We need a small electric fixed-wing drone for survey crews who measure air over farmland and quarries. They work in pairs from a car, off grass fields with no runway, so it has to land on mown grass. The launcher is a separate job. We expect to build 60 a year. It carries a sealed 1 kg instrument pack, 90 × 75 × 80 mm, inside the body, and must also fly without it. Cruise is 20 m/s, for at least 12 minutes with the pack aboard. The crews already own six-cell batteries (22.2 V, 5.2 Ah, 690 g, 158 × 48 × 43 mm), so please use those, and let them swap one without taking the pack out.

Keep it within 2 m span, 1.8 m length and 0.6 m height, and under 6.5 kg ready to fly without the pack. The wings must come off with one hand tool. The structure should stand 3 g for gusts and pull-outs. It flies on dry days from 0 to 35 °C, but it will sit in the sun, where the skin can reach 70 °C. The survey data needs a true airspeed, measured in air that the propeller and body haven't stirred up.

Safety matters more than looks. Someone standing well clear of the propeller must be able to make it dead from outside with everything closed up, and arming must be the last thing they do. The controls have to work while the propeller is dead, so they can be checked on the ground. If the propeller's supply fails in the air, the crew must still be able to steer it down.

**Design reasoning**

**What the flight asks for**

I carry 6.5 kg, or 64 N, through the loads with the pack aboard. At 3 g that is 191 N. I take a dive at 30 m/s as the worst airspeed, where the dynamic pressure is 0.5 × 1.225 × 30² = 551 Pa; at the 20 m/s cruise it is 245 Pa.

The wing tapers from a 390 mm chord at the centre to 195 mm at 900 mm out, so its area is 1.8 × 0.2925 = 0.53 m². With 0.107 m² of foreplane, cruise needs a lift coefficient of 64 / (245 × 0.634) = 0.41. The span is 1.8 m, inside the 2 m limit.

**Clean air in front, propeller behind**

A nose propeller would wash the airspeed probe, which would then have to move out to a removable wing with its hoses. I put the propeller at the tail and the probe on the nose. The probe stands 265 mm out, with its static holes 220 mm ahead of the nose. At 55 mm, less than a fifth of the body's width, they would sit in air that the body slows much more.

A tailplane beside the fins, ahead of the propeller, would have only a short lever unless the wing moved forward, away from the heavy motor. A foreplane lets the wing sit aft. The price is balance: the battery has to go far forward, at x = 1102 to 1260 mm from the tail face, and the pack lies at 940, well ahead of the balance point. When the pack is out, a dummy pack takes its place under the same straps. Plates in the nose, 610 mm ahead of the balance point, would need only 0.24 kg, but the crew would have a second place to change and could forget it. The dummy lies 312 mm ahead, so it needs 0.24 × 610 / 312 = 0.47 kg: a plate of 90 × 77 × 10 mm with a 34 mm finger hole. At the real pack's 75 mm it would have 1 mm of play at each side, since these thin straps can't draw in below their slots. It is stainless steel, because the compass is only about 260 mm behind it. I estimate the balance point 25 mm ahead of neutral with the dummy and about 50 mm with the real pack. Both need a balance test.

**Landing without wheels**

Wheels would add mass and drag and dig into grass. The aircraft lands on its belly and lower fin instead. The bottom keel deepens to 22 mm between x = 810 and 1100, and replaceable tape covers the seam from 880 to 1100. A frame at x = 1005 has a 16 × 3 mm pillar from tray to keel; the 1 kg pack at 10 g puts 98 / 48 = 2 MPa in it. The lower fin reaches 270 mm below the axis and the propeller 210 mm, so the acetal skid touches first.

**Wings that slide off**

The body is 1.79 m long in the car, and a one-piece wing would be a second piece as long. Each wing slides on a 25 × 24 mm carbon tube, 899.5 mm long, that crosses the body in a glass-fibre sleeve. An 8 mm pin fixes its angle, and one M5 screw from below holds it on an aluminium lug.

With all the lift on the wings at 3 g, each half carries 96 N at 400 mm, or 38 N m. The tube's section modulus is 231 mm³, so the stress is 166 MPa. Outboard of it, the 14 × 13 mm spar sees about 8.4 N m / 69 mm³ = 122 MPa. Carbon tube with mostly lengthwise fibres, which the order must ask for, carries both at some 500 MPa, but a 0.5 mm wall can buckle or crush, so the wing needs a static load test.

**Skins, ribs and heat**

Hand-laid glass skins would be stiffer for their mass, but each needs its own lay-up and cure. At 60 aircraft a year I form 15 ASA pieces over one-sided tools and rout their edges: 0.9 mm for the body, 0.6 for the wings, 0.7 for the foreplane and 0.5 for the fins. Every piece is an open shape that draws off its tool.

Skins this thin need close support, so plywood and spruce ribs, square stringers and leading-edge strips lie behind them. Laser cutting gives the ribs their slots and holes without tooling. The skins are bonded at 45 °C, so they are taut when cool.

Control surfaces and tips are printed in ASA. An aileron 410 mm long grows 410 × 85e-6 × 50 = 1.7 mm between 20 and 70 °C, while its carbon hinge rod hardly grows. Its outer end therefore has a 2 mm gap.

**Four servos inside the skin**

Full dive pressure over a whole surface gives an upper bound for each hinge:

- Aileron: 551 × 0.41 × 0.064 × 0.032 = 0.46 N m. That is within the servo's 0.7 N m peak but over its 0.35 N m rating, so a load that high can be held only briefly; at cruise the bound is 0.21 N m.
- Both elevators: 551 × 0.0158 × 0.02 = 0.17 N m, against 0.6 N m.
- Rudder: about 0.03 N m, against 0.35 N m.

The linkages are 1:1, so those ratings reach the hinges. One standard servo turns both elevators through a 4 mm steel rod; two servos could disagree and roll the aircraft. The rudder has a similar upright rod.

**The drive**

A geared motor would be smaller but adds a gearbox to the tail. I use a direct 380 rpm/V outrunner: 22.2 × 380 = 8,400 rpm unloaded, with 1.8 N m rated and 3 N m peak. The propeller is 420 mm across with a 7 inch pitch, which gives 0.178 × 140 = 25 m/s of pitch speed unloaded. That is above 20 m/s, with little to spare on a tired battery. The thrust left at 20 m/s under load has to be measured; if it is short, the propeller needs more pitch.

The wound stator and magnet ring are bought. Base, bell and pedestal are turned from 6061 aluminium, which suits 60 sets. Thrust passes from the shaft's collar through the rear 6901 bearing into a shoulder of the base. An M10 nut at 20 N m clamps the propeller with 20 / (0.2 × 0.010) = 10 kN. That force runs through the bell's boss to the shaft collar, because the bell's 3 mm floor would bend under it.

**Dead propeller, live controls**

A switch under the hatch would have to be set before closing up. The arming plug instead stands in an open well on the back, 976 mm ahead of the propeller disc. It carries the motor current, so pulling it cuts the drive. The servos and electronics are fed ahead of both that plug and the 100 A main fuse, through protection of their own.

Behind the hatch, motor leads run along the right and signal leads along the left. Two hoses join the probe to its sensor. Air enters eight 12 mm holes under the nose and leaves through six 20 mm holes in the motor plate.

**Building and servicing**

The wing box, nose and tail are built separately and set on the bottom keel. Harness, top keel, longerons and fin ribs follow, then the two shells, foreplane and wings. The motor goes on after them, on a plate held by four M4 screws; removing it opens the rudder drive.

Fuses, speed controller and electronics tray lie under the hatch. The battery slides 66 mm aft and lifts out ahead of the pack. Hinges are bonded in, so a broken control surface means cutting.

**Check against the brief**

- Size: met, at 1,800 mm span, 1,790 mm length and 540 mm height, against 2,000, 1,800 and 600 mm.
- Mass without pack: the pieces add up to about 5.95 kg with the dummy pack. The wires come on top: about 4 m of 10 AWG at 65 g/m is 0.26 kg, which makes 6.21 kg. That is under 6.5 kg, but thin leads, glue and the standby battery add more and have only 0.29 kg left, so their masses have to be added up before release, and the total confirmed on the scale.
- Pack and battery: both fit, with 38 mm between the pack's top and the sill, and the battery comes out alone, 51 mm ahead of the pack. Met. Balance with and without the pack is to be tested.
- 20 m/s for 12 minutes: to be tested. Using 80% of 115 Wh allows 460 W on average; at a lift-to-drag ratio of 8 and 50% drive efficiency I expect 66 / 8 × 20 / 0.5 = 330 W at 6.74 kg, and up to 60 W more for the electronics.
- 3 g: to be tested on wings and foreplane, at the final mass. With the pack aboard that is 6.21 − 0.47 + 1 = 6.74 kg plus thin leads, glue and the standby battery. It passes the 6.5 kg in my loads, which rise by at least 6.74 / 6.5 − 1 = 4%.
- Grass landing, flight at 0 and 35 °C, and 70 °C skin: to be tested; the ailerons' growth gap is adequate by calculation. Between 45 and 70 °C the bonded skins are squeezed by 25 × 85e-6 = 0.2% and may wrinkle, so their support, and a glue for that heat, have to be worked out.
- Wings off with one tool: met, with one hex key.
- Airspeed: the probe is ahead of body and propeller; its calibration is to be tested. Undisturbed air is missed, since the static holes are only 220 mm ahead of a body 312 mm wide, which still slows the flow there. The length limit leaves just 10 mm more, so calibration must take out the slowing that remains. Whether a corrected reading will do is still to be asked of the buyer. A probe this long bends easily, so the crew looks along it before each flight. True airspeed also needs the air's temperature: the model has no outside sensor for it, so the crew's kit needs a thermometer, which they read in the shade before launch and enter in the flight controller. A value 5 °C out shifts the airspeed by only √(293 / 288) − 1 = 0.9%.
- Outside disarming and live controls: met by the wiring. Arming last is missed: it remains a rule for the crew, since nothing stops the plug from going in earlier. The well needs a shutter that only the shut hatch opens, and the plug must lock the hatch; both mechanisms have to be worked out.
- Steering after a drive-supply failure: met for the main fuse, arming plug and speed controller; missed if the battery, its plug or the power module behind it fails, since the controls share them. The controls need a small standby battery with its own regulators, to take over when the main feed drops; its size has to be worked out, and it adds mass.
- 60 a year: the processes suit it; not costed.

The weak spot is the foreplane. It carries about a quarter of the weight on a sixth of the area, and I expect it to stall near 16 m/s loaded. At cruise that limits turns to about (20 / 16)² = 1.6 g. Level flight at full load may use 13 to 16 of the elevator's 20 degrees. Stall speed and trim have to be worked out at the final mass before release, and the foreplane enlarged if too little travel is left. A larger one moves the neutral point forward, so the balance then has to be set again. A crew can also forget the dummy pack. With neither pack aboard, 0.47 kg is missing 312 mm ahead of the balance point, which moves 0.47 × 312 / 5.7 = 26 mm aft, past neutral, and control can be lost. A switch under the pack's place must keep the motor from starting when it is empty, yet never stop it in flight; its position and wiring have to be worked out.

The model that follows doesn't have the standby battery, arming shutter, hatch lock or pack switch yet. All four hold up its release.

design.py (build123d, millimetres) builds the pieces and their assembly, and ends with product, the parts list, where each made piece names the folder of its shop programs. Its other words: bodies: what moves as one, the first standing still; joins: how the copies of a body hold; joints: a tree, each at 0 in the pose drawn; loops: pins that close a linkage; cables: drawn only; order: each copy with the way it comes from, and how far; show: about six seconds of the product at work; yearly: how many are made in a year; spec: the ratings, loads, sizes and flows of such a product; drives: what moves each axis; tools: tool points with their payload; balances: it walks, flies, swims or balances; tolerances: datums, sizes and fits that matter, by piece. Part 1 of 5:

FILE: design.py
"""Canard pusher drone: formed skins on a frame of plywood and spruce, one direct-drive propeller and four servos.

x runs forward from the tail face, y toward the left wing. Heights are measured from the fuselage axis.
"""

import math
from functools import cache
from typing import NamedTuple

from build123d import *


# ---------------------------------------------------------------- stock and fits
AXIS_HEIGHT = 270
PLY, THICK_PLY = 3, 6
SHELL = 0.9
WING_SKIN, CANARD_SKIN, FIN_SKIN = 0.6, 0.7, 0.5
GLUE, SEAM = 0.1, 0.09  # bond line; each formed half ends so far short of its parting plane
SLOT_PLAY = 0.2  # tabs, notches and tubes in laser-cut wood
SHELL_PLAY = 2.4  # the shells are located by the canard spar alone; their holes under wings and fins are so much too large
PRINT_PLAY = 0.3
TRAILING_GAP = 0.15  # half the glue line in a trailing edge
ROOT_GAP = 0.5  # between a wing or canard skin and the fuselage
END_GAP = 0.7  # at the ends of a control surface
GROWTH_GAP = 2  # at the outer end of ailerons and elevators, which grow more than their spars when warm
TRIM_RADIUS = 1.5  # inside corners of routed skins
SIDES = LEFT, RIGHT = 1, -1
UPPER, LOWER = 1, -1

# ---------------------------------------------------------------- fuselage
PROFILE = [(-40, 68), (0, 71), (110, 80), (220, 93), (330, 109), (450, 124), (570, 138), (700, 150),
           (840, 156), (960, 153), (1080, 136), (1190, 108), (1290, 65), (1384, 4)]  # x, radius
SHELL_END = 1380
SILL = 69
HATCH_CROWN, HATCH_HEEL, HATCH_LEAN, HATCH_CORNER, HATCH_GAP = 842, 887, 60, 45, 0.8
VENT_XS, VENT_D, VENT_OFFSET = (1180, 1200, 1220, 1240), 12, 14  # cooling inlets beside the keel, clear of the ground
WEAR_TAPE_XS, WEAR_TAPE_T, WEAR_TAPE_ANGLE = (880, 1100), 0.5, 16  # over the seam where the belly lands

# Frames, by the x of their aft faces
FRAME_XS = 134, 280, 483, 660, 827, 1005, 1082, 1261
TAIL_FRAME, REAR_WING_FRAME, FRONT_WING_FRAME, TRAY_FRAME, HATCH_FRAME, LANDING_FRAME, NOSE_FRAME, CANARD_FRAME = FRAME_XS
RING, LAP, STRINGER = 12, 5, 10  # width of a frame's ring, depth of its notches, depth of keels and longerons
KEEL_START, TOP_KEEL_END, BOTTOM_KEEL_END = 128, 835, 1330
DEEP_KEEL, DEEP_KEEL_XS, DEEP_LAP, KEEL_RUNOUT, PILLAR_W = 22, (810, 1100), 14, 50, 16  # where the belly lands
HANGER_Z, HANGER_W, TONGUE = 108, 28, 16  # arming well and satellite shelf hang by their tongues at this height
LONGERON_Z, LONGERON_END = -34, CANARD_FRAME + PLY
TRAY_Z, CROSSBAR = -55, 21  # underside of the trays, height of the bar that carries them
TRAY_TOP = TRAY_Z + PLY
TAB, WINDOW_RADIUS = 24, 15
GUIDE_Y, GUIDE_Z, GUIDE_EYE = 50, -36, 32  # cable guides: power on the right, signals on the left
GROMMET_HOLE, GROMMET_BORE, GROMMET_D, GROMMET_LIP = 20, 15, 23, 2
FIREWALL_X, FIREWALL_OPENING = THICK_PLY, 116  # the motor plate lies behind it; a hand passes the opening
PLATE_SCREW, PLATE_CIRCLE, PLATE_ANGLES, PLATE_HOLE = 4, 115, (26, 154, 206, 334), 28  # four M4 hold the motor plate
PLATE_BUSH_D, PLATE_BUSH_HEAD, MOUNT_SLEEVE_D = 9, 13, 8  # metal takes the screws' clamp through the plywood
OUTLET_D, OUTLET_CIRCLE, OUTLET_ANGLES = 20, 96, (60, 90, 120, 240, 270, 300)  # cooling outlets in the motor plate
DECK_Z, DECK_W, DECK_WINDOW = 40, 80, (104, 17)
TAIL_OPENING, TAIL_HOLES, TAIL_HOLE = (134, 68), (60, 110), 22
WING_BOX_Y, WING_BOX_H, WING_BOX_Z, WING_BOX_WINDOW = 86, 52, 4, (362, 4, 48, 28)
CANARD_BOX_Y, CANARD_BOX_H, CANARD_BOX_Z = 47, 52, 6
BOX_MARGIN = 6  # frame left inboard of a box plate's slot
AVIONICS_TRAY = (922, 1080), (50, 118)  # x and y; on the left of the payload, under the hatch
POWER_SHELF = (932, 1046), (-122, -48)  # on its right
LEDGE_W, LEDGE_YS, TRAY_SCREW, TRAY_SCREW_L, TRAY_SCREW_XS, TRAY_SCREW_Y = 20, (22, 70), 4, 8, (931, 1059), 60
PAYLOAD_TRAY_W, BATTERY_TRAY_W, BATTERY_TAB_Y = 96, 72, 20
PAYLOAD_X, PAYLOAD_STRAP_XS, PAYLOAD_STRAP_SPAN = 940, (900, 975), 77
AVIONICS_WINDOWS = [(988, 84, 72, 46), (1059, 92, 20, 20)]  # x, y, length, width
BATTERY_TRAY_WINDOWS = [(864, 0, 44, 40), (938, 0, 46, 36), (1045, 0, 56, 36), (1190, 0, 120, 36), (975, -74, 60, 30)]
CHEEK_WINDOW = 107, 10, 14, 60

# Dummy pack. It takes the payload's place when that is out;
# the aircraft then balances at x = 628, 25 ahead of the neutral point.
DUMMY, DUMMY_HOLE = (90, PAYLOAD_STRAP_SPAN, 10), 34  # it fills the straps from side to side

# Hatch fittings
SILL_END, SILL_RAIL, SILL_OPENING, SILL_TONGUE_X, SILL_TONGUE_Y = 1272, 18, (920, 1195), 821, 110
SILL_WINDOWS = [(872, 91, 56, 22), (872, -102, 56, 48), (872, -14, 60, 108), (1238, 0, 28, 44)]
HATCH_RAIL, HATCH_BASE_END = 16, 1264
REAR_KEEPER_X, FRONT_KEEPER_X, FRONT_KEEPER_GAP = 912, 1210, 1  # the gap lets the magnets meet first
REAR_KEEPER_W, FRONT_KEEPER_W, KEEPER_H, KEEPER_TAB_Y, SMALL_TAB = 236, 22, 20, 100, 10
DOWEL_D, DOWEL_L, DOWEL_Y, DOWEL_Z = 5, 14, 92, 80
MAGNET_D, MAGNET_H, MAGNET_Y = 10, 3, 107
ARCH_FOOT_Y, ARCH_FOOT_TOP = 82, 96
WELL_XS, WELL_W, WELL_CORNER, WELL_WALL, WELL_GAP, WELL_COLLAR = (838, 908), 48, 10, 1.2, 1.5, 16  # for arming plug and safety button
WELL_FLOOR = HANGER_Z + PLY
HATCH_NOTCH_END, HATCH_NOTCH_W, HATCH_NOTCH_CORNER = 897, 44, 8  # leaves the well open, and lets a finger push the hatch off its magnets


# ---------------------------------------------------------------- flying surfaces
class Panel(NamedTuple):
    """A wing, canard or fin. In its own frame x runs forward from the trailing edge, y outboard and z across the thickness."""

    trailing: float  # x of the straight trailing edge in the aircraft
    rows: tuple  # span, chord, thickness and camber of four-digit NACA sections
    skin: float
    sweep: float  # of the leading edge
    root: float  # span at which the loft starts, inside the fuselage
    hinge: tuple  # x, z
    notch: tuple  # span of the control surface's cut-out
    shroud: float  # how far the skin ends ahead of the hinge

    @property
    def tip(self):
        return self.rows[-1][0]


WING = Panel(201, ((0, 390, 0.12, 0.02), (900, 195, 0.12, 0.02)), WING_SKIN, 12, 84, (64, 3.3), (450, 863), 4.5)
CANARD = Panel(1163, ((0, 208, 0.095, 0.01), (335, 112, 0.12, 0.02)), CANARD_SKIN, 16, 12, (40, 1.5), (122, 320), 3.5)
FIN = Panel(0, ((109, 329, 0.11, 0), (193, 188, 0.115, 0), (270, 81, 0.12, 0)), FIN_SKIN, 55, 62, (29.5, 0), (96, 216), 4.5)
CAP, CAP_SPIGOT, CAP_GAP, TIP_POCKETS = 2, 3, 0.2, ((40, 134), (154, 184))  # tip caps; the wing's spigot is a rim round two pockets
EDGE_DEPTH, EDGE_SPANS = 5, {WING: (140, 893), CANARD: (26, 328)}  # spruce strips back the skins' seam at the leading edge
RIB_TAIL, RIB_NOSE, RIB_WEB, RIB_HOLE = 12, EDGE_DEPTH + GLUE, 5, (8, 22)  # ribs stop short of both edges; least and largest lightening hole

# Wing structure as (x, z, diameter) in the panel
JOINER, JOINER_L, JOINER_BORE = (209, 5.5, 25), 899.5, 24
SLEEVE, SLEEVE_BORE, CENTRE_SLEEVE_L, WING_SLEEVE_START, SLEEVE_CAP_D = (*JOINER[:2], 26.2), 25.2, 240, 123, 31
WING_SPAR, WING_SPAR_BORE, WING_SPAR_L = (144, 4, 14), 13, 760
WING_PIN, WING_PIN_BORE, WING_PIN_START = (97, 4, 8), 6, 82
WING_LUG, WING_LUG_SPAN, LUG_BORE, LUG_BORE_L, LUG_SPIGOT, LUG_FLAT = (254, 6, 12), (WING_BOX_Y - PLY, 156), 9, 52, 10, 4
LUG_FLANGE_D, FLANGE_CIRCLE, FLANGE_SCREW, FLANGE_SCREW_L = 24, 19, 2, 6
LUG_SCREW, LUG_SCREW_L, LUG_PLAY, LUG_ACCESS = 5, 8, 0.3, 10  # the screw is reached by a hole in the lower skin
ROOT_SOCKET, ROOT_SOCKET_SPAN, ROOT_PLUG_D, ROOT_PLUG_L, ROOT_PLUG_IN = (121, 4, 10), (82, 114), 8, 20, 7  # M8 three-pin connector
WING_RIB_YS = 142, 215, 330, WING.notch[0] - PLY, 545, 642, 755, WING.notch[1]  # inboard faces
SERVO_RIB_Y, STUB_END = WING_RIB_YS[5], WING_RIB_YS[1] + 8
WING_LIGHTENING_XS, BETWEEN_TUBES = (97, 209, 254, 290, 320), 174  # ribs stay solid between spar and joiner
REAR_SPAR_X, REAR_SPAR_START, REAR_SPAR_LAP, COVE = 78, 104, 1, 11
LONG_STRINGER_L, SHORT_STRINGER_L, STRINGER_NOTCH = 745, 432, (4, 1.7)  # square strips under both skins; the notch's width, and its floor from the strip's axis
STRINGER_ROWS = (0.22, WING_RIB_YS[7], LONG_STRINGER_L), (0.46, WING_RIB_YS[7], LONG_STRINGER_L), (0.62, WING_RIB_YS[4], SHORT_STRINGER_L)  # share of the chord, last rib
HINGE_D, HORN_BORE, HINGE_RUNOUT, HINGE_LUG_R, HINGE_PIN_L = 3, 3.05, 5, 5, 16
FLAP_WALL, FLAP_TAIL, BOSS_WALL = 0.9, 8, 0.9  # control surfaces are hollow, and solid at the trailing edge
AILERON_DOWEL, AILERON_DOWEL_L = (36, 2, 3), 30
AILERON_POCKET = 7  # behind the hinge, for the middle lug and the clevis
SERVO_WINDOW, SERVO_WINDOW_AT, COVER_LAP, COVER_T = (48, 52), (106, 674), 5, 0.8

# Canard and fin structure
CANARD_SPAR, CANARD_SPAR_BORE, CANARD_SPAR_L = (82, 2, 8), 6, 665
CANARD_PIN, CANARD_PIN_BORE, CANARD_PIN_L = (142, 2, 5), 3, 256
CANARD_RIB_YS, CANARD_NOSE_RIB_Y, CANARD_NOSE_RIB_START = (CANARD.notch[0] - PLY, 220, CANARD.notch[1]), 76, 126
FIN_POSTS, FIN_POST_WALL, FIN_POST_TOP = ((56, 0, 6), (118, 0, 8)), 1, 222
FIN_POST_FEET = FIN.tip - CAP, FIN_POST_TOP  # the rear post stands on the lower fin's skid
FIN_EDGE_SPAN, FIN_EDGE_W, SHOE_SPAN = (110, 255), 16, (256, FIN.tip - CAP)
SKID_SCREW, SKID_SCREW_L, SKID_SCREW_HEAD, SKID_SCREW_XS, SKID_HOLE, SKID_PILOT = 2.5, 10, 5, (44, 67), 2.7, 2
FIN_RIB_ZS, FIN_ROOT_RIB_END, FIN_LIGHTENING_XS = (FIN.notch[0] - PLY, 156, FIN.notch[1]), 200, (87, 150, 180)
SMALL_COVE = 8


# ---------------------------------------------------------------- servos and linkages, all inside the skin
class Servo(NamedTuple):
    """The ears' underside lies on z = 0 and the output stands on z, near the +x end of the case."""

    length: float
    width: float
    ears: float
    ear_thickness: float
    hole_pitch: float
    hole_ys: tuple
    screw: float
    up: float
    down: float
    offset: float  # output from the near end
    spline: float
    level: float  # middle of the arm

    @property
    def middle(self):
        return self.offset - self.length / 2

    @property
    def holes(self):
        return [(self.middle + way * self.hole_pitch / 2, y) for way in (1, -1) for y in self.hole_ys]


THIN_SERVO = Servo(30, 10, 43, 1.5, 38, (0,), 2, 7, 24, 6.5, 4, 12)
STANDARD_SERVO = Servo(40.4, 20, 55.5, 2.5, 49.5, (-5, 5), 3, 10, 26.7, 10.1, 6, 16)
SERVO_PLAY, SERVO_COLLAR_H, SERVO_SHAFT_IN, SERVO_HUB_WALL = 0.4, 1.5, 3, 1.2
SIDE_LEAD_NOTCH, END_LEAD_NOTCH = (6, 4), (3.4, 3.4)  # width and depth: the lead passes the plywood beside the case
LINK, AILERON_ARM, LEVER_ARM, ARM_T, ARM_TIP = 50, 6, 14, 2, 2.5  # each linkage is a parallelogram
CLEVIS_D, CLEVIS_L, CLEVIS_SLOT, CLEVIS_GAP, CLEVIS_PIN_D, CLEVIS_PIN_L, PIN_HOLE = 4.4, 18, 10, 2.2, 1.5, 4, 1.55
PUSHROD_D, PUSHROD_L = 2, 25
ROD_D, ROD_FLAT, ROD_FLAT_L, SCREW_FLAT_L, ROD_CHAMFER = 4, 3.5, 50, 8, 0.3
LEVER_D, LEVER_L, LEVER_SCREW, LEVER_SCREW_Z, LEVER_SCREW_L, LEVER_BORE, LEVER_EYE = 12, 12, 3, 5, 4, 4.03, 3
BUSH_BORE, BUSH_D, BUSH_FLANGE_D, BUSH_FLANGE_T = 4.1, 6, 10, 0.8
RUDDER_SHIM_D = 8
HORN_Y = SERVO_RIB_Y + PLY + THIN_SERVO.level
ELEVATOR_X, ELEVATOR_Z = CANARD.trailing + CANARD.hinge[0], CANARD.hinge[1]
ELEVATOR_ROD_L = 2 * (CANARD.notch[0] + ROD_FLAT_L)
ELEVATOR_LINK_Y = CANARD_BOX_Y - STANDARD_SERVO.level
ELEVATOR_LEVER_Y = ELEVATOR_LINK_Y + LEVER_L - ARM_T / 2
RUDDER_X, RUDDER_LINK_Z = FIN.hinge[0], DECK_Z - THIN_SERVO.level  # under the deck, where a hand reaches it
RUDDER_ROD_Z, RUDDER_LEVER_Z = RUDDER_LINK_Z - ARM_T / 2, RUDDER_LINK_Z + LEVER_L - ARM_T / 2
RUDDER_ROD_L = FIN.notch[0] + ROD_FLAT_L - RUDDER_ROD_Z
AILERON_THROW, ELEVATOR_THROW, RUDDER_THROW = 20, 20, 25
ELEVON_SHARE = 0.5  # both ailerons rise by this share of the elevator's droop

# ---------------------------------------------------------------- propeller drive; the z of these pieces points aft
EDGE = 0.5  # lead-in chamfers
PEDESTAL_D, PEDESTAL_L = 62, 30
PEDESTAL_BORE, PEDESTAL_FLOOR, BAY_CIRCLE, BAY_W, BAY_ANGLE = 40.5, 3, 47, 12, 42
MOUNT_SCREW, MOUNT_CIRCLE, MOUNT_THREAD_L, MOUNT_SCREW_L = 5, 50, 12, 16  # four M5 into the pedestal
MOTOR_SCREW, MOTOR_CIRCLE, MOTOR_SCREW_L = 4, 40, 10  # four M4 into the motor base
LEAD_HOLE, LEAD_CIRCLE, LEAD_ANGLES = 6.5, 48, (111, 201, 291)
LEAD_BUSH_D, LEAD_BUSH_BORE, LEAD_BUSH_L = 7, 4.5, 12
MOTOR_D, MOTOR_L, RIM_D, RIM_L, RIM_RADIUS, BELL_GAP = 96, 50, 97, 6, 5, 1
MOTOR_VENT_D, MOTOR_VENT_CIRCLE, MOTOR_VENTS = 20, 68, 8  # in the bell
BASE_WINDOW_CIRCLE, BASE_WINDOW_W, BASE_WINDOW_ANGLE, BASE_HOLE_D, BASE_HOLE_CIRCLE, BASE_HOLE_ANGLE = 73, 16, 54, 10, 44, 55
SPIGOT_D, SPIGOT_L, SPIGOT_PLAY = 30, 2, 0.05
COLLAR_D, STATOR_Z, TUBE_END, TUBE_BORE, NECK_D, NECK = 32, 20, 38, 21, 26, (8, 18)  # bearing tube
BEARING_BORE, BEARING_D, BEARING_W, INNER_RING_D, SHIELD_D, SHIELD_RECESS = 12, 24, 6, 15.8, 20.4, 0.3  # 6901-2Z
BEARING_SEAT, JOURNAL = 24.01, 12.005  # H7 and k6: the outer rings slide, the inner rings are pressed
SEAT_BAND, JOURNAL_BAND = (-0.01, 0.011), (-0.004, 0.007)  # the limits of these fits, under and over the drawn sizes
WAVE_D, WAVE_BORE, WAVE_T, WAVE_ROOM, WAVE_SQUEEZE, WAVES = 23.6, 20.6, 0.3, 1.4, 0.2, 3  # preloads both bearings
STATOR_D, STATOR_BORE, STATOR_L, STATOR_HUB_D, YOKE, TEETH, TOOTH_W = 83, 30, 8, 36, (42, 54), 24, 3
COIL_W, COIL_L, COIL_OVERHANG, TERMINAL_D, TERMINAL_L = 6.6, 11, 4, 4, 5
RING_D, RING_BORE, RING_L, POLES, POLE_W, POLE_T, RING_Z = 93, 84, 10, 28, 8, 2, 12
BELL_L = MOTOR_L - RIM_L - BELL_GAP
BELL_SEAT, BELL_BORE, BELL_WALL, BOSS_D, BOSS_SCREW, BOSS_SCREW_Z, BOSS_SCREW_L = 93.05, 92.5, 3, 20, 4, 8, 5
HUB_D, HUB_END, HUB_RADIUS, PROPELLER_AT = 48, 140, 7.5, 112
HUB_BORE, HUB_FLOOR, HUB_GAP, HUB_SCREW, HUB_CIRCLE, HUB_SCREW_L = 45, 5, 0.2, 3, 33, 8
WASHER_T, WASHER_SPIGOT, WASHER_HOLE_D, WASHER_HOLE_CIRCLE, WASHER_HOLE_ANGLES = 2.5, 2, 10, 31, (30, 150, 210, 330)
DRIVE_PIN_D, DRIVE_PIN_L, DRIVE_PIN_SEAT, DRIVE_PIN_HOLE, DRIVE_PIN_ANGLES = 4, 40, 3.97, 4.1, (90, 270)  # key the propeller to the hub
SPINNER_WALL, SPINNER_CHAMFER, SPINNER_SCREW, SPINNER_THREAD_L = 3, 4, 4, 11
PROPELLER_D, PROPELLER_BORE, PROPELLER_HUB_T = 420, 10, 9  # the blades have the depth that their pitch needs
BLADE = [(18, 22, 14, 4), (55, 26, 17, 3.2), (100, 30, 16, 2.6),
         (145, 27, 11, 2.1), (185, 19, 9, 1.5), (PROPELLER_D / 2, 8, 8, 0.8)]  # radius, chord, angle, thickness
SHAFT_START, SHAFT_COLLAR_D, SHAFT_SEAT, SHAFT_FLAT, SHAFT_THREAD, SHAFT_PITCH, RELIEF_D, RELIEF_W = 24, 15, 9.98, 9.5, 10, 1.5, 7.7, 3.15
SHAFT_BORE, SHAFT_BORE_L, WAIST_D, WAIST, WAIST_RAMP = 8, 48, 11.5, (11, 37), 1  # the shaft is relieved between its bearings
CIRCLIP_GROOVE, CIRCLIP_SLOT, CIRCLIP_T, CIRCLIP_B, CIRCLIP_LUG, CIRCLIP_HOLE = 11.5, 1.1, 1, 1.8, 3.3, 1.7  # DIN 471, 12 x 1
SHIM_D, SHIM_T = 18, 0.5
CENTRE_D, CENTRE_ANGLE = 3, 60  # for the tailstock
BELL_AT = PEDESTAL_L + RIM_L + BELL_GAP  # distances aft of the tail face
HUB_AT = PEDESTAL_L + MOTOR_L
BLADE_FRONT, BLADE_BACK = PROPELLER_AT - PROPELLER_HUB_T / 2, PROPELLER_AT + PROPELLER_HUB_T / 2
HUB_L, SPINNER_L = BLADE_FRONT - WASHER_T - HUB_GAP - HUB_AT, HUB_END - BLADE_BACK - WASHER_T
BOSS_L = BLADE_FRONT - WASHER_T - WASHER_SPIGOT - HUB_AT  # the front drive washer seats on the bell's boss, clear of the hub's rim
BEARING_ATS = PEDESTAL_L - SPIGOT_L, PEDESTAL_L + TUBE_END - BEARING_W
SHAFT_L = HUB_END - SPINNER_WALL - SHAFT_START
SHAFT_GROOVE = BEARING_ATS[0] - SHIM_T - CIRCLIP_SLOT - SHAFT_START
SHAFT_COLLAR = PEDESTAL_L + TUBE_END - SHAFT_START, HUB_AT - BELL_WALL - SHAFT_START
SHAFT_RELIEF, SHAFT_FLAT_AT = BLADE_BACK - SHAFT_START, HUB_AT + BOSS_SCREW_Z - SHAFT_START

# ---------------------------------------------------------------- pitot-static probe
PROBE_D, PROBE_END, NOSE_END = 5, 1650, 1385
PROBE_WALL, TIP_L, TIP_SPIGOT, TIP_RADIUS, SOLDER = 0.5, 5, 5, 1, 0.05
PITOT_D, PITOT_WALL, NIPPLE_L, NIPPLE_IN = 2.5, 0.4, 12, 3  # for hose of 2 mm bore
STATIC_X, STATIC_D = 1605, 1
NOSE_BUSH_START, NOSE_TIP_D = 1364, 7
MANIFOLD_X, MANIFOLD_D, MANIFOLD_L, MANIFOLD_SOCKET, MANIFOLD_CHAMBER, NIPPLE_AT = 1338, 12, 15, 5, 6, 7
PROBE_START = MANIFOLD_X + MANIFOLD_L - MANIFOLD_SOCKET
PROBE_L, PITOT_START = PROBE_END - TIP_L - PROBE_START, MANIFOLD_X - 9
PITOT_L = PROBE_END - PITOT_START


# ---------------------------------------------------------------- electrics
class Fuse(NamedTuple):
    """A blade fuse and its holder."""

    holder: tuple
    body: tuple
    blade: tuple
    pitch: float
    at: tuple


BATTERY, BATTERY_X, BATTERY_LEAD_Y, BATTERY_DRAW = (158, 48, 43), 1181, 9, 66  # drawn aft so far, it lifts out ahead of the payload
STRAP_W, STRAP_T, STRAP_X, BRIDGE_X, BRIDGE_GAP = 20, 1.2, 1113, 1225, 0.5  # its front end lies under a bridge
XT90, XT90_POLES, XT90_IN, BATTERY_SOCKET_AT, ARMING_X = (20, 21, 10), 11, 8, (1066, -28), 864
MAIN_FUSE = Fuse((40, 14, 18), (29.2, 8.9, 21.6), (8, 0.8, 12.7), 16.3, (970, -109))  # MAXI
AVIONICS_FUSE = Fuse((22, 10, 14), (11.4, 3.8, 8.8), (2.8, 0.8, 7.5), 8.1, (1029, -38))  # MINI
BULLET_D, BULLET_WALL, BULLET_IN, BULLET_SLEEVE, BULLET_L, BULLET_PITCH = 5, 0.6, 8, 6.3, 12, 9  # motor plugs
GPS_X, GPS_D, GPS_H, SHELF_HOLE = 632, 50, 14, 32  # the compass is 300 from the nearest hatch magnet
BUTTON_X, BUTTON_D, BUTTON_HEAD, BUTTON_DEPTH = 890, 12, (14, 1), 18
GASKET_T, GASKET_SQUEEZE = 0.8, 0.15
ESC, ESC_FINS, ESC_AT, ESC_PORT, TIE_XS, TIE_W, TIE_T = (70, 44, 26), 52, (975, -74), (31, 0), (954, 996), 4.8, 1.3
FAN, FAN_H, FAN_BORE, FAN_HUB, FAN_BLADES = 30, 10, 28, 16, 7  # on the speed controller's heat sink
SENSOR, SENSOR_AT = (28, 26, 20), (1026, MAIN_FUSE.at[1])
RECEIVER, RECEIVER_AT = (32, 20, 10), (878, 118)  # both radios stand on the sill
TELEMETRY, TELEMETRY_AT = (42, 24, 12), (876, 62)
SHORT_DIPOLE, RAIL_DIPOLE_AT, KEEPER_DIPOLE_Y = (60, 8, 1), (950, 126.5), -52  # the receiver's two lie at right angles
LONG_DIPOLE, LONG_DIPOLE_AT = (176, 12, 1.6), (80, 36)  # y, z; upright on the hatch frame
AIRSPEED, AIRSPEED_AT, BARB_PITCH, BARB_L = (24, 18, 10), (1165, 22), 8, 6  # x, z on the right canard box plate
CONTROLLER, CONTROLLER_AT, CONTROLLER_PITCH = 38, (1059, 92), 30.5  # 30.5 mm flight-controller pattern
CONTROLLER_PORTS = {"receiver": (-5, 14), "telemetry": (5, 14), "button": (14, 5), "airspeed": (14, -5),
                    "sensor": (5, -14), "esc": (-5, -14), "board": (-14, -5), "gps": (-14, 5)}
PORT = 6, 4, 4.5  # JST GH socket with its plug
BOARD, BOARD_AT, BOARD_T, BOARD_HOLES, BOARD_HOLE, BOARD_CORNER = (96, 64), (988, 84), 1.6, (86, 54), 3.2, 3
SPACER_D, SPACER_L, BOARD_SCREW_L = 6, 8, 18
BOARD_TOP = TRAY_TOP + SPACER_L + BOARD_T
SERVO_PORTS, INLET_PORT, SIGNAL_PORT = [(-39, y) for y in (-16.5, -5.5, 5.5, 16.5)], (40, 0), (6, -26.5)
XH_PITCH, XH_END, XH_W, XH_H, XH_WALL, XH_FLOOR, XH_PLUG_H = 2.5, 2.45, 5.75, 7, 0.8, 2, 8  # JST XH connectors
PLUG_GRIP = 0.02  # plastic plugs, fuse blades and clevis pins are so much too large

POWER_WIRE, STATOR_TAIL, SIGNAL_WIRE, HOOK_UP_WIRE, COAX, HOSE = 5, 4, 2.5, 2, 1.4, 4  # outside diameters; power wire is 10 AWG in silicone
LEAD, SHORT_LEAD, BERTH, DRAW = 24, 8, 15, 24  # straight runs out of a plug; room beside a unit; first move that frees hatch, battery and plug
BEND, BUNDLE = 3.5, 7.4  # bend radius in diameters; circle of the leads in a grommet
MOTOR_BOW, ROOT_LOOP = 75, (18, 60)  # slack: height of the motor leads' bow; pitch and length of the loop in a wing's lead
LANE_X, SIDE_RUN_Y, LEAD_PITCH = 1014, 123, 4  # thin leads cross the bay ahead of the payload, and run along its left side

# ---------------------------------------------------------------- fasteners, by thread
PITCH, TAP_RUNOUT = {2: 0.4, 3: 0.5, 4: 0.7, 5: 0.8}, 3
CLEARANCE = {2: 2.4, 3: 3.4, 4: 4.5, 5: 5.5}
CAP_HEAD = {2: (3.8, 1.5), 3: (5.5, 2.5), 4: (7, 3), 5: (8.5, 4)}  # head, key
NUT = {2: (4, 1.6), 3: (5.5, 2.4), 10: (16, 8.4)}  # across flats, height
LOCK_COLLAR = {3: (5.2, 1.6), 10: (15, 3)}
COUNTERSINK_D, COUNTERSUNK_L = 9, 12
WASHER_M5, LARGE_WASHER_M4 = (5.3, 10, 1), (4.3, 12, 1)
INSERT_L, INSERT_D, INSERT_LEAD, INSERT_CORE, INSERT_FLANGE, INSERT_FLANGE_T, INSERT_SOCKET = 8, 8, 2.5, 5.8, 10, 1.2, 3  # M4, for wood
INSERT_PILOT, INSERT_TIP_HOLE, INSERT_TIP = 6.4, 6, INSERT_L - INSERT_FLANGE_T - THICK_PLY  # the tip stands out of the plywood, and locates what is screwed on
SERVO_SCREW_L = {2: 8, 3: 10}

ON_BASE = Align.CENTER, Align.CENTER, Align.MIN
HANGING = Align.CENTER, Align.CENTER, Align.MAX
FROM_LEFT = Align.MIN, Align.CENTER
FROM_BELOW = Align.CENTER, Align.MIN
FROM_ABOVE = Align.CENTER, Align.MAX
FAR, OVERRUN = 3000, 30  # larger than the aircraft; past a thin piece


# ================================================================ lines of the fuselage
@cache
def meridian(depth=0):
    """The fuselage's profile, depth under its surface."""
    points = PROFILE
    if depth:
        slope = lambda x: radius(x + 0.5) - radius(x - 0.5)
        points = [(x, r - depth * math.hypot(1, slope(x))) for x, r in PROFILE]
    return Edge.make_spline(points, parameters=[x for x, _ in PROFILE])


def radius(x, depth=0):
    return meridian(depth).geom_adaptor().Value(x).Y()


def half_width(x, z, depth=SHELL + GLUE):
    """Room beside the centre plane at the height z."""
    return math.sqrt(radius(x, depth) ** 2 - z * z)


def waterline(start, end, z, inset=0, steps=12):
    """Points along the inside of the shell at the height z; they crowd toward the nose."""
    xs = [start + (end - start) * math.sin(math.pi / 2 * k / steps) for k in range(steps + 1)]
    return [(x, half_width(x, z) - inset) for x in xs]


def plan(start, end, z, inset=0):
    """A level cut through the inside of the fuselage."""
    line = waterline(start, end, z, inset)
    with BuildSketch() as sketch:
        with BuildLine():
            Spline(line)
            Line(line[0], (start, 0))
            Line(line[-1], (end, 0))
            mirror(about=Plane.XZ)
        make_face()
    return sketch.sketch


def side_view(depth, start, end):
    """The area between the axis and the profile."""
    (first, first_r), (last, last_r) = [(x, radius(x, depth)) for x in (PROFILE[0][0], PROFILE[-1][0])]
    with BuildSketch() as sketch:
        with BuildLine():
            add(meridian(depth))
            Polyline((last, last_r), (last, 0), (first, 0), (first, first_r))
        make_face()
        with Locations((start, 0)):
            Rectangle(end - start, FAR, align=FROM_LEFT, mode=Mode.INTERSECT)
    return sketch.sketch


def half_hull(depth, start, end, steps=28):
    """The fuselage's solid on the +z side, through half rounds that crowd toward the nose."""
    sections = []
    for k in range(steps + 1):
        x = start + (end - start) * math.sin(0.4 * math.pi * k / steps) / math.sin(0.4 * math.pi)
        left, crown, right = (x, radius(x, depth), 0), (x, 0, radius(x, depth)), (x, -radius(x, depth), 0)
        sections.append(Face(Wire([Edge.make_three_point_arc(left, crown, right), Edge.make_line(right, left)])))
    with BuildPart() as hull:
        loft(sections)
    return hull.part


def hatch_edge(grow):
    """The hatch's side outline, grown: the top of the leaning edge, both ends of the corner and the corner's centre."""
    lean, r = math.radians(HATCH_LEAN), HATCH_CORNER + grow
    hub = Vector(HATCH_HEEL + HATCH_CORNER * math.tan(lean / 2), SILL + HATCH_CORNER)
    rise = Vector(-math.cos(lean), math.sin(lean))
    knee = hub + Vector(-rise.Y, rise.X) * r
    return knee + rise * ((radius(HATCH_CROWN, SHELL) - knee.Y) / rise.Y), knee, hub - Vector(0, r), hub


def hatch_rear_line():
    """The hatch's rear edge in plan, from the right sill over the crown to the left one; it is trimmed from above."""
    top, knee, heel, hub = hatch_edge(-HATCH_GAP / 2)
    outline = [top + (knee - top) * (k / 5) ** 2 for k in range(1, 5)] + [hub + (knee - hub).rotate(Axis.Z, angle) for angle in range(0, HATCH_LEAN, 15)]
    left = [(p.X, half_width(p.X, p.Y, SHELL)) for p in outline] + [(heel.X + OVERRUN / 2, half_width(heel.X, heel.Y, 0) + 1)]
    return Edge.make_spline([(x, -y) for x, y in reversed(left)] + [(top.X, 0)] + left)


def hatch_outline():
    """Side view of the opening for the hatch."""
    top, knee, heel, _ = hatch_edge(HATCH_GAP / 2)
    top += (top - knee).normalized() * OVERRUN
    with BuildSketch() as sketch:
        with BuildLine():
            Polyline(heel, (NOSE_END, heel.Y), (NOSE_END, top.Y), top, knee)
            RadiusArc(knee, heel, -HATCH_CORNER - HATCH_GAP / 2)
        make_face()
    return sketch.sketch


# ================================================================ lines of the flying surfaces
@cache
def foil(panel, row, side, depth, count):
    """Points of one side of a row, from the leading to the trailing edge, depth under the surface."""
    _, chord, thickness, camber = row

    def point(u):
        half = 5 * thickness * (0.2969 * math.sqrt(u) - 0.126 * u - 0.3516 * u**2 + 0.2843 * u**3 - 0.1036 * u**4)
        mean = camber / 0.16 * (0.8 * u - u * u) if u < 0.4 else camber / 0.36 * (0.2 + 0.8 * u - u * u)
        return chord * (1 - u), chord * (mean + side * half) + side * (panel.skin + TRAILING_GAP) * u

    points = []
    for u in [(k / count) ** 2 for k in range(count + 1)]:
        (x, z), (x0, z0), (x1, z1) = point(u), point(max(u - 1e-8, 0)), point(min(u + 1e-8, 1))
        stretch = (1 - u) / math.cos(math.radians(panel.sweep))  # a swept skin is thicker along the chord
        inward = (z0 - z1) * side * stretch, (x1 - x0) * side * bool(u)
        step = depth / math.hypot(*inward)
        points.append((x + step * inward[0] * stretch, z + step * inward[1]))
    return points


@cache
def aerofoil(panel, span, side, depth=0, count=16):
    """One side of the section at any span, blended from the rows."""
    weights = [math.prod((span - other[0]) / (row[0] - other[0]) for other in panel.rows if other != row) for row in panel.rows]
    columns = zip(*(foil(panel, row, side, depth, count) for row in panel.rows))
    return [tuple(sum(w * p[i] for w, p in zip(weights, column)) for i in (0, 1)) for column in columns]


def chord(panel, span, depth=0):
    return aerofoil(panel, span, UPPER, depth)[0][0]


def height(panel, span, x, side, depth=0):
    """z of the surface over a point of the plan."""
    points = aerofoil(panel, span, side, depth, 160)
    for (x0, z0), (x1, z1) in zip(points, points[1:]):
        if x1 <= x <= x0:
            return z0 + (z1 - z0) * (x - x0) / (x1 - x0)
    return 0


def fair(points):
    return Edge.make_spline(points, parameters=list(range(len(points))))


def across(span):
    """The plane of a panel's section."""
    return Plane.XZ.offset(-span)


def section_face(panel, span, depth=0):
    upper, lower = (aerofoil(panel, span, side, depth) for side in (UPPER, LOWER))
    return Face(Wire([fair(upper), Edge.make_line(upper[-1], lower[-1]), fair(lower)]))


def stations(panel, start, end):
    """Spans of the sections through which a panel is lofted."""
    steps = 1 if len(panel.rows) == 2 else 6
    return [start + (end - start) * k / steps for k in range(steps + 1)]


def half_panel(panel, side, depth, start, end, runout=1, plinth=1):
    """One side of a panel as a solid on a shallow plinth, its surface carried on past the trailing edge."""
    faces = []
    for span in stations(panel, start, end):
        points = aerofoil(panel, span, side, depth)
        (nose, _), (x0, z0), (x1, z1) = points[0], points[-2], points[-1]
        tail = -runout, z1 - runout * (z0 - z1) / (x0 - x1)
        floor = Wire.make_polygon([points[-1], tail, (tail[0] - plinth, -side * plinth), (nose + plinth / 10, -side * plinth), points[0]], close=False)
        faces.append(across(span) * Face(Wire([fair(points), *floor.edges()])))
    with BuildPart() as half:
        loft(faces)
    return half.part


def skin_end(panel):
    return panel.tip - CAP - CAP_GAP


def root_line(panel, side):
    """Where a skin meets the fuselage, in the panel's plan, carried on past both edges; the fins are bonded there."""

    def meets(x):
        span = radius(panel.trailing + x)
        for _ in range(3):
            span = half_width(panel.trailing + x, height(panel, span, x, side, panel.skin), 0) + (GLUE if panel is FIN else ROOT_GAP)
        return x, span

    nose = chord(panel, panel.root)
    for _ in range(6):
        nose = chord(panel, meets(nose)[1])
    return [meets(x) for x in (-10, *(nose * k / 10 for k in (1, 3, 5, 7, 8, 9)), nose - 4, nose + 6)]


def notch_outline(panel):
    """The cut-out for a control surface."""
    inner, outer = panel.notch
    with BuildSketch() as sketch:
        with Locations((0, (inner + outer) / 2)):
            RectangleRounded(2 * (panel.hinge[0] + panel.shroud), outer - inner, TRIM_RADIUS)
    return sketch.sketch


def rib_outline(panel, span, start=RIB_TAIL, end=FAR, thickness=PLY):
    """The room inside the skins for a rib whose inboard face is at span."""
    end = min(end, chord(panel, span + thickness, panel.skin) - RIB_NOSE)
    with BuildSketch() as sketch:
        add(section_face(panel, span + thickness, panel.skin + GLUE))
        with Locations((start, 0)):
            Rectangle(end - start, FAR, align=FROM_LEFT, mode=Mode.INTERSECT)
    return sketch.sketch


def lightening(panel, span, xs, taken, notches=()):
    """Lightening holes that a rib has room for, as (x, z, diameter)."""
    holes = []
    for x in xs:
        top, bottom = (height(panel, span + PLY, x, side, panel.skin) for side in (UPPER, LOWER))
        z = round((top + bottom) / 2, 1)
        d = math.floor(min(top - bottom - 2 * RIB_WEB, RIB_HOLE[1], *[2 * (math.dist((x, z), notch) - RIB_WEB - 1) for notch in notches]))
        if d >= RIB_HOLE[0] and x + d + RIB_WEB < chord(panel, span) and all(abs(x - other) > (d + size) / 2 + RIB_WEB for other, _, size in taken):
            holes.append((x, z, d))
    return holes


def drill(holes, play=SLOT_PLAY):
    """Takes holes (x, y, diameter) out of the open sketch."""
    for x, y, d in holes:
        with Locations((x, y)):
            Circle((d + play) / 2, mode=Mode.SUBTRACT)


def slots(places, length, width):
    """Takes slots for tabs out of the open sketch."""
    with Locations(*places):
        Rectangle(length + SLOT_PLAY, width + SLOT_PLAY, mode=Mode.SUBTRACT)


def windows(rows):
    """Takes lightening windows (x, y, length, width) out of the open sketch."""
    for x, y, length, width in rows:
        with Locations((x, y)):
            RectangleRounded(length, width, min(length, width) // 3, mode=Mode.SUBTRACT)


def patch(xs, ys):
    """Adds a rectangle between two x and two y to the open sketch."""
    with Locations((sum(xs) / 2, sum(ys) / 2)):
        Rectangle(xs[1] - xs[0], ys[1] - ys[0])


def servo_cutout(servo, side_lead=False, end_lead=False):
    """With a notch for a lead that leaves the case at its side or its far end."""
    with BuildSketch() as sketch:
        with Locations((servo.middle, 0)):
            Rectangle(servo.length + SERVO_PLAY, servo.width + SERVO_PLAY)
            if side_lead:
                Rectangle(SIDE_LEAD_NOTCH[0], servo.width / 2 + SIDE_LEAD_NOTCH[1], align=FROM_ABOVE)
            if end_lead:
                Rectangle(servo.length / 2 + END_LEAD_NOTCH[1], END_LEAD_NOTCH[0], align=(Align.MAX, Align.CENTER))
        with Locations(*servo.holes):
            Circle(CLEARANCE[servo.screw] / 2)
    return sketch.sketch


def flipped(part, plane):
    with BuildPart() as other:
        mirror(part, about=plane)
    return other.part


# ================================================================ fuselage shells and hatch
def shell_holes():
    """Tubes and rods that pass through the shell, as (x, height, diameter)."""
    wing = [(WING.trailing + x, z, d + SHELL_PLAY) for x, z, d in (SLEEVE, WING_PIN, WING_LUG, ROOT_SOCKET)]
    canard = [(CANARD.trailing + x, z, d + SLOT_PLAY) for x, z, d in (CANARD_SPAR, CANARD_PIN)]
    return [*wing, *canard, (ELEVATOR_X, ELEVATOR_Z, ROD_D + 1)]


def belly(x):
    """The right shell's surface beside the keel."""
    spot = Vector(x, -half_width(x, VENT_OFFSET, 0), VENT_OFFSET)
    return Plane(spot, x_dir=(0, -spot.Z, spot.Y), z_dir=(radius(x) * (radius(x - 0.5) - radius(x + 0.5)), spot.Y, spot.Z))


def seam_holes():
    """Posts and rod that pass between the shells under the fins, as (x, way, diameter)."""
    return [(RUDDER_X, UPPER, ROD_D + SHELL_PLAY), *[(x, way, d + SHELL_PLAY) for x, _, d in FIN_POSTS for way in (UPPER, LOWER)]]


@cache
def half_shell():
    with BuildPart() as shell:
        add(half_hull(0, 0, SHELL_END))
        split(bisect_by=Plane.XY.offset(SEAM))
        add(half_hull(SHELL, -10, SHELL_END + 2), mode=Mode.SUBTRACT)
        with BuildSketch():
            add(hatch_outline())
            for x, z, d in shell_holes():
                with Locations((x, z)):
                    Circle(d / 2)
        extrude(amount=AXIS_HEIGHT, mode=Mode.SUBTRACT)
        with Locations(*[belly(x) for x in VENT_XS]):
            Cylinder(VENT_D / 2, VENT_D, mode=Mode.SUBTRACT)
        for x, way, d in seam_holes():
            with Locations(across(way * radius(x)) * Pos(x, 0)):
                Cylinder(d / 2, d, mode=Mode.SUBTRACT)
    return shell.part


def make_right_shell():
    return half_shell()


def make_left_shell():
    return flipped(half_shell(), Plane.XY)


def make_hatch():
    line = hatch_rear_line()
    right, left = line @ 0, line @ 1
    with BuildPart() as hatch:
        add(half_hull(0, HATCH_FRAME, CANARD_FRAME + 40))
        add(half_hull(SHELL, HATCH_FRAME - 1, CANARD_FRAME + 41), mode=Mode.SUBTRACT)
        split(bisect_by=Plane.XY.offset(SILL + HATCH_GAP / 2))
        with BuildSketch():
            with BuildLine():
                add(line)
                Polyline(left, (left.X, AXIS_HEIGHT), (0, AXIS_HEIGHT), (0, -AXIS_HEIGHT), (right.X, -AXIS_HEIGHT), right)
            make_face()
            with Locations((HATCH_FRAME, 0)):
                RectangleRounded(HATCH_NOTCH_END - HATCH_FRAME, HATCH_NOTCH_W, HATCH_NOTCH_CORNER, align=FROM_LEFT)
        extrude(amount=AXIS_HEIGHT, both=True, mode=Mode.SUBTRACT)
    return hatch.part


def make_wear_tape():
    """Drawn as it lies on the belly; it is peeled off and renewed when worn."""
    start, end = WEAR_TAPE_XS
    with BuildSketch() as section:
        add(side_view(-GLUE - WEAR_TAPE_T, start, end))
        add(side_view(-GLUE, start - 1, end + 1), mode=Mode.SUBTRACT)
    with BuildPart() as tape:
        revolve(section.faces(), Axis.X, WEAR_TAPE_ANGLE)
    return tape.part


# ================================================================ wooden frame; a frame's sketch has the span along x and the height along y
def frame_radius(x, thickness=PLY):
    return min(radius(x, SHELL + GLUE), radius(x + thickness, SHELL + GLUE))


def longeron_seat(x):
    """Half the width between the floors of a frame's longeron notches."""
    return math.sqrt(frame_radius(x) ** 2 - LONGERON_Z**2) - LAP


def keel_lap(x):
    """Depth of a frame's notch for the bottom keel."""
    return DEEP_LAP if DEEP_KEEL_XS[0] < x < DEEP_KEEL_XS[1] else LAP


def keel_pad(x):
    """Leaves a pad over a deep keel notch in the open sketch of a frame's window."""
    if keel_lap(x) == DEEP_LAP:
        drill([(0, -frame_radius(x), 2 * (DEEP_LAP + RING))], 0)


def frame_ring(x, opening=FAR, guides=True):
    """A ring with its crossbar, cable guides, and notches for keels and longerons."""
    outer = frame_radius(x)
    with BuildSketch() as window:
        Circle(outer - RING)
        Rectangle(opening, FAR, mode=Mode.INTERSECT)
        keel_pad(x)
        if guides:
            with Locations((0, TRAY_Z + (PLY + CROSSBAR) / 2)):
                Rectangle(FAR, CROSSBAR if x == HATCH_FRAME else RING, align=FROM_ABOVE, mode=Mode.SUBTRACT)
            drill([(side * GUIDE_Y, GUIDE_Z, GUIDE_EYE) for side in SIDES], 0)
    with BuildSketch() as ring:
        Circle(outer)
        add(window.sketch, mode=Mode.SUBTRACT)
        add(frame_notches(x), mode=Mode.SUBTRACT)
        if guides:
            drill([(side * GUIDE_Y, GUIDE_Z, GROMMET_HOLE) for side in SIDES], 0)
    return ring.sketch


def frame_notches(x):
    with BuildSketch() as notches:
        for way, lap in ((UPPER, LAP), (LOWER, keel_lap(x))):
            with Locations((0, way * frame_radius(x))):
                Rectangle(THICK_PLY + SLOT_PLAY, 2 * lap)
        with Locations(*[(side * (longeron_seat(x) + LAP), LONGERON_Z + PLY / 2) for side in SIDES]):
            Rectangle(2 * LAP, PLY + SLOT_PLAY)
        with Locations(*[(side * (longeron_seat(x) + 2 * LAP), LONGERON_Z + PLY / 2) for side in SIDES]):
            Rectangle(2 * LAP, PLY + SLOT_PLAY)
    return notches.sketch


def corners(centre, length, width):
    return [(centre[0] + i * length / 2, centre[1] + j * width / 2) for i in (1, -1) for j in (1, -1)]


def around(circle, angles):
    """Places on a circle about the motor's axis; 0 is up and 90 is toward the left wing."""
    return [(circle / 2 * math.sin(math.radians(a)), circle / 2 * math.cos(math.radians(a))) for a in angles]


DECK_SLOTS = [(0, way * (DECK_Z + PLY / 2)) for way in (UPPER, LOWER)]
MOUNT_ANGLES = 45, 135, 225, 315


def make_motor_plate():
    """Closes the tail and comes off with the motor; all its screws pass through bonded metal, so that none clamps bare wood."""
    with BuildPart() as plate:
        with BuildSketch():
            Circle(frame_radius(0, THICK_PLY) - SLOT_PLAY)
            Circle(PLATE_HOLE / 2, mode=Mode.SUBTRACT)
            drill([(*p, MOUNT_SLEEVE_D) for p in around(MOUNT_CIRCLE, MOUNT_ANGLES)])
            drill([(*p, LEAD_HOLE) for p in around(LEAD_CIRCLE, LEAD_ANGLES)], 0)
            drill([(*p, OUTLET_D) for p in around(OUTLET_CIRCLE, OUTLET_ANGLES)], 0)
        extrude(amount=THICK_PLY)
        with Locations(*[Location((*p, 0), (180, 0, 0)) for p in around(PLATE_CIRCLE, PLATE_ANGLES)]):
            CounterSinkHole(PLATE_BUSH_D / 2, PLATE_BUSH_HEAD / 2, counter_sink_angle=90)
    return plate.part

def make_firewall():
    """A ring with four threaded inserts; their tips locate the motor plate."""
    with BuildSketch() as opening:
        Circle(FIREWALL_OPENING / 2)
        Rectangle(FAR, 2 * DECK_Z, mode=Mode.INTERSECT)
    with BuildPart() as firewall:
        with BuildSketch():
            Circle(frame_radius(FIREWALL_X, THICK_PLY))
            add(opening.sketch, mode=Mode.SUBTRACT)
            drill([(*p, INSERT_PILOT) for p in around(PLATE_CIRCLE, PLATE_ANGLES)], 0)
            slots(DECK_SLOTS, TAB, PLY)
        extrude(amount=THICK_PLY)
    return firewall.part


def make_tail_frame():
    with BuildPart() as frame:
        with BuildSketch():
            Circle(frame_radius(TAIL_FRAME))
            RectangleRounded(*TAIL_OPENING, WINDOW_RADIUS, mode=Mode.SUBTRACT)
            drill([(*p, TAIL_HOLE) for p in corners((0, 0), *TAIL_HOLES)], 0)
            add(frame_notches(TAIL_FRAME), mode=Mode.SUBTRACT)
            slots(DECK_SLOTS, TAB, PLY)
        extrude(amount=PLY)
    return frame.part


def wing_frame(x, openings=()):
    with BuildPart() as frame:
        with BuildSketch():
            add(frame_ring(x, 2 * (WING_BOX_Y - BOX_MARGIN)))
            windows(openings)
            slots([(side * (WING_BOX_Y + PLY / 2), WING_BOX_Z) for side in SIDES], PLY, TAB)
        extrude(amount=PLY)
    return frame.part


def make_rear_wing_frame():
    return wing_frame(REAR_WING_FRAME)


def make_front_wing_frame():
    y, *rest = CHEEK_WINDOW
    return wing_frame(FRONT_WING_FRAME, [(side * y, *rest) for side in SIDES])


CANARD_BOX_SLOTS = [(side * (CANARD_BOX_Y + PLY / 2), CANARD_BOX_Z) for side in SIDES]
CANARD_BOX_OPENING = 2 * (CANARD_BOX_Y - BOX_MARGIN)
SILL_UNDERSIDE = SILL - PLY
SILL_FRAMES = HATCH_FRAME, LANDING_FRAME, NOSE_FRAME


def hanger(x):
    """Adds a slotted lug under a frame's crown to the open sketch."""
    patch((-HANGER_W / 2, HANGER_W / 2), (HANGER_Z - BOX_MARGIN, frame_radius(x) - RING / 2))
    slots([(0, HANGER_Z + PLY / 2)], TONGUE, PLY)


def sill_tab_y(x):
    return SILL_TONGUE_Y if x == HATCH_FRAME else half_width(x + PLY, SILL) - SILL_RAIL / 2


def sill_brackets(x):
    """Adds two brackets under the sill to the open sketch, each with a tab through it."""
    inner, outer = sill_tab_y(x) - SILL_RAIL / 2, half_width(x, SILL) - 1
    for side in SIDES:
        patch(sorted((side * inner, side * outer)), (SILL_UNDERSIDE - RING, SILL_UNDERSIDE))
        with Locations((side * sill_tab_y(x), SILL_UNDERSIDE)):
            Rectangle(SMALL_TAB, 2 * PLY)


def make_tray_frame():
    """Carries the satellite module's shelf."""
    with BuildPart() as frame:
        with BuildSketch():
            add(frame_ring(TRAY_FRAME))
            hanger(TRAY_FRAME)
        extrude(amount=PLY)
    return frame.part


def make_hatch_frame():
    """Carries the rear ends of battery tray, sill and arming well."""
    with BuildPart() as frame:
        with BuildSketch():
            add(frame_ring(HATCH_FRAME))
            hanger(HATCH_FRAME)
            sill_brackets(HATCH_FRAME)
            slots([(side * BATTERY_TAB_Y, TRAY_Z + PLY / 2) for side in SIDES], TAB, PLY)
        extrude(amount=PLY)
    return frame.part


def make_landing_frame():
    """Stands where the belly touches down, open at the top; its pillar takes the payload's weight straight to the keel."""
    reach = half_width(LANDING_FRAME, TRAY_Z - RING) - LAP
    with BuildPart() as frame:
        with BuildSketch():
            add(frame_ring(LANDING_FRAME, guides=False))
            patch((-reach, reach), (TRAY_Z - RING, TRAY_Z))
            patch((-PILLAR_W / 2, PILLAR_W / 2), (DEEP_LAP + LAP - frame_radius(LANDING_FRAME), TRAY_Z))
            with Locations((0, SILL_UNDERSIDE)):
                Rectangle(FAR, FAR, align=FROM_BELOW, mode=Mode.SUBTRACT)
            sill_brackets(LANDING_FRAME)
        extrude(amount=PLY)
    return frame.part


def make_nose_frame():
    """Open at the top, so that the battery lifts out; its cheeks carry the canard box."""
    cheek = CANARD_BOX_Z + CANARD_BOX_H / 2
    with BuildPart() as frame:
        with BuildSketch():
            Circle(frame_radius(NOSE_FRAME))
            with Locations((0, SILL_UNDERSIDE)):
                Rectangle(FAR, FAR, align=FROM_BELOW, mode=Mode.SUBTRACT)
            with Locations(*[(side * sill_tab_y(NOSE_FRAME), SILL_UNDERSIDE) for side in SIDES]):
                Rectangle(SMALL_TAB, 2 * PLY)
            with Locations((0, TRAY_Z)):
                Rectangle(CANARD_BOX_OPENING, FAR, align=FROM_BELOW, mode=Mode.SUBTRACT)
            with Locations((0, cheek)):
                Rectangle(2 * (sill_tab_y(NOSE_FRAME) - SILL_RAIL / 2), FAR, align=FROM_BELOW, mode=Mode.SUBTRACT)
            add(nose_frame_openings(), mode=Mode.SUBTRACT)
            add(frame_notches(NOSE_FRAME), mode=Mode.SUBTRACT)
            slots(CANARD_BOX_SLOTS, PLY, TAB)
        extrude(amount=PLY)
    return frame.part


def nose_frame_openings():
    cheek = CANARD_BOX_Z + CANARD_BOX_H / 2
    with BuildSketch() as openings:
        Circle(frame_radius(NOSE_FRAME) - RING)
        keel_pad(NOSE_FRAME)
        with Locations((0, TRAY_Z)):
            Rectangle(2 * (CANARD_BOX_Y + PLY + 2 * BOX_MARGIN), FAR, align=FROM_BELOW, mode=Mode.SUBTRACT)
            Rectangle(FAR, RING, align=FROM_ABOVE, mode=Mode.SUBTRACT)
        with Locations((0, cheek - 2 * BOX_MARGIN)):
            Rectangle(FAR, FAR, align=FROM_BELOW, mode=Mode.SUBTRACT)
    return openings.sketch


def make_canard_frame():
    with BuildPart() as frame:
        with BuildSketch():
            Circle(frame_radius(CANARD_FRAME))
            with Locations((0, SILL_UNDERSIDE)):
                Rectangle(FAR, FAR, align=FROM_BELOW, mode=Mode.SUBTRACT)
                Rectangle(TAB, 2 * PLY)
            RectangleRounded(CANARD_BOX_OPENING, CANARD_BOX_OPENING, WINDOW_RADIUS, mode=Mode.SUBTRACT)
            add(frame_notches(CANARD_FRAME).faces().filter_by(lambda face: face.center().Y < 0), mode=Mode.SUBTRACT)
            slots(CANARD_BOX_SLOTS, PLY, TAB)
            slots([(0, TRAY_Z + PLY / 2)], TAB, PLY)
        extrude(amount=PLY)
    return frame.part


def between(outer, inner):
    """The area between two curves."""
    with BuildSketch() as area:
        with BuildLine():
            Spline(outer)
            Spline(inner)
            Line(outer[0], inner[0])
            Line(outer[-1], inner[-1])
        make_face()
    return area.sketch


def stringer_outline(start, end, z, seats, deepened=()):
    """A strip along the inside of the shell, notched from its inner edge over each frame; seats: x of the frame and its notch floor."""
    with BuildSketch() as strip:
        add([between(waterline(start, end, z, 0, 24), waterline(start, end, z, STRINGER, 24)), *deepened])
        with Locations(*[(x + PLY / 2, seat + GLUE) for x, seat in seats if start < x < end]):
            Rectangle(PLY + SLOT_PLAY, 2 * STRINGER, align=FROM_ABOVE, mode=Mode.SUBTRACT)
    return strip.sketch


def make_top_keel():
    with BuildPart() as keel:
        with BuildSketch():
            add(stringer_outline(KEEL_START, TOP_KEEL_END, THICK_PLY / 2, [(x, frame_radius(x) - LAP) for x in FRAME_XS]))
        extrude(amount=THICK_PLY)
    return keel.part


def make_bottom_keel():
    """Deep where the belly lands."""
    (start, end), z = DEEP_KEEL_XS, THICK_PLY / 2
    deep = between(waterline(start - KEEL_RUNOUT, end + KEEL_RUNOUT, z, LAP), waterline(start, end, z, DEEP_KEEL))
    with BuildPart() as keel:
        with BuildSketch():
            add(stringer_outline(KEEL_START, BOTTOM_KEEL_END, z, [(x, frame_radius(x) - keel_lap(x)) for x in FRAME_XS], [deep]))
        extrude(amount=THICK_PLY)
    return keel.part


def make_longeron():
    with BuildPart() as longeron:
        with BuildSketch():
            add(stringer_outline(FIREWALL_X + THICK_PLY + GLUE, LONGERON_END, LONGERON_Z, [(x, longeron_seat(x)) for x in FRAME_XS]))
        extrude(amount=PLY)
    return longeron.part


def tabbed_plate(start, end, width, first=PLY):
    """A plate between two frames, with a tab through each."""
    with BuildSketch() as plate:
        with Locations((start + first, 0)):
            Rectangle(end - start - first, width, align=FROM_LEFT)
        with Locations((start, 0)):
            Rectangle(end + PLY - start, TAB, align=FROM_LEFT)
    return plate.sketch


def make_tail_deck():
    """Both decks hold the fin posts; the upper one also carries the rudder's bush and servo."""
    with BuildPart() as deck:
        with BuildSketch():
            add(tabbed_plate(FIREWALL_X, TAIL_FRAME, DECK_W, first=THICK_PLY))
            drill(FIN_POSTS)
            drill([(RUDDER_X, 0, BUSH_D)])
            with Locations(Location((RUDDER_X + LINK, 0), 180)):
                add(servo_cutout(THIN_SERVO, side_lead=True), mode=Mode.SUBTRACT)
            with Locations(*[((FIREWALL_X + THICK_PLY + TAIL_FRAME) / 2, side * DECK_W / 3) for side in SIDES]):
                SlotOverall(*DECK_WINDOW, mode=Mode.SUBTRACT)
        extrude(amount=PLY)
    return deck.part


def make_wing_box_plate():
    with BuildPart() as plate:
        with BuildSketch():
            with Locations((0, WING_BOX_Z)):
                add(tabbed_plate(REAR_WING_FRAME, FRONT_WING_FRAME, WING_BOX_H))
            drill([(WING.trailing + x, z, d) for x, z, d in (SLEEVE, WING_PIN, WING_LUG, ROOT_SOCKET)])
            drill([(WING.trailing + WING_LUG[0], WING_LUG[1] + way * FLANGE_CIRCLE / 2, FLANGE_SCREW) for way in (UPPER, LOWER)])
            windows([WING_BOX_WINDOW])
        extrude(amount=PLY)
    return plate.part


BRIDGE_Z = TRAY_TOP + BATTERY[2] + BRIDGE_GAP
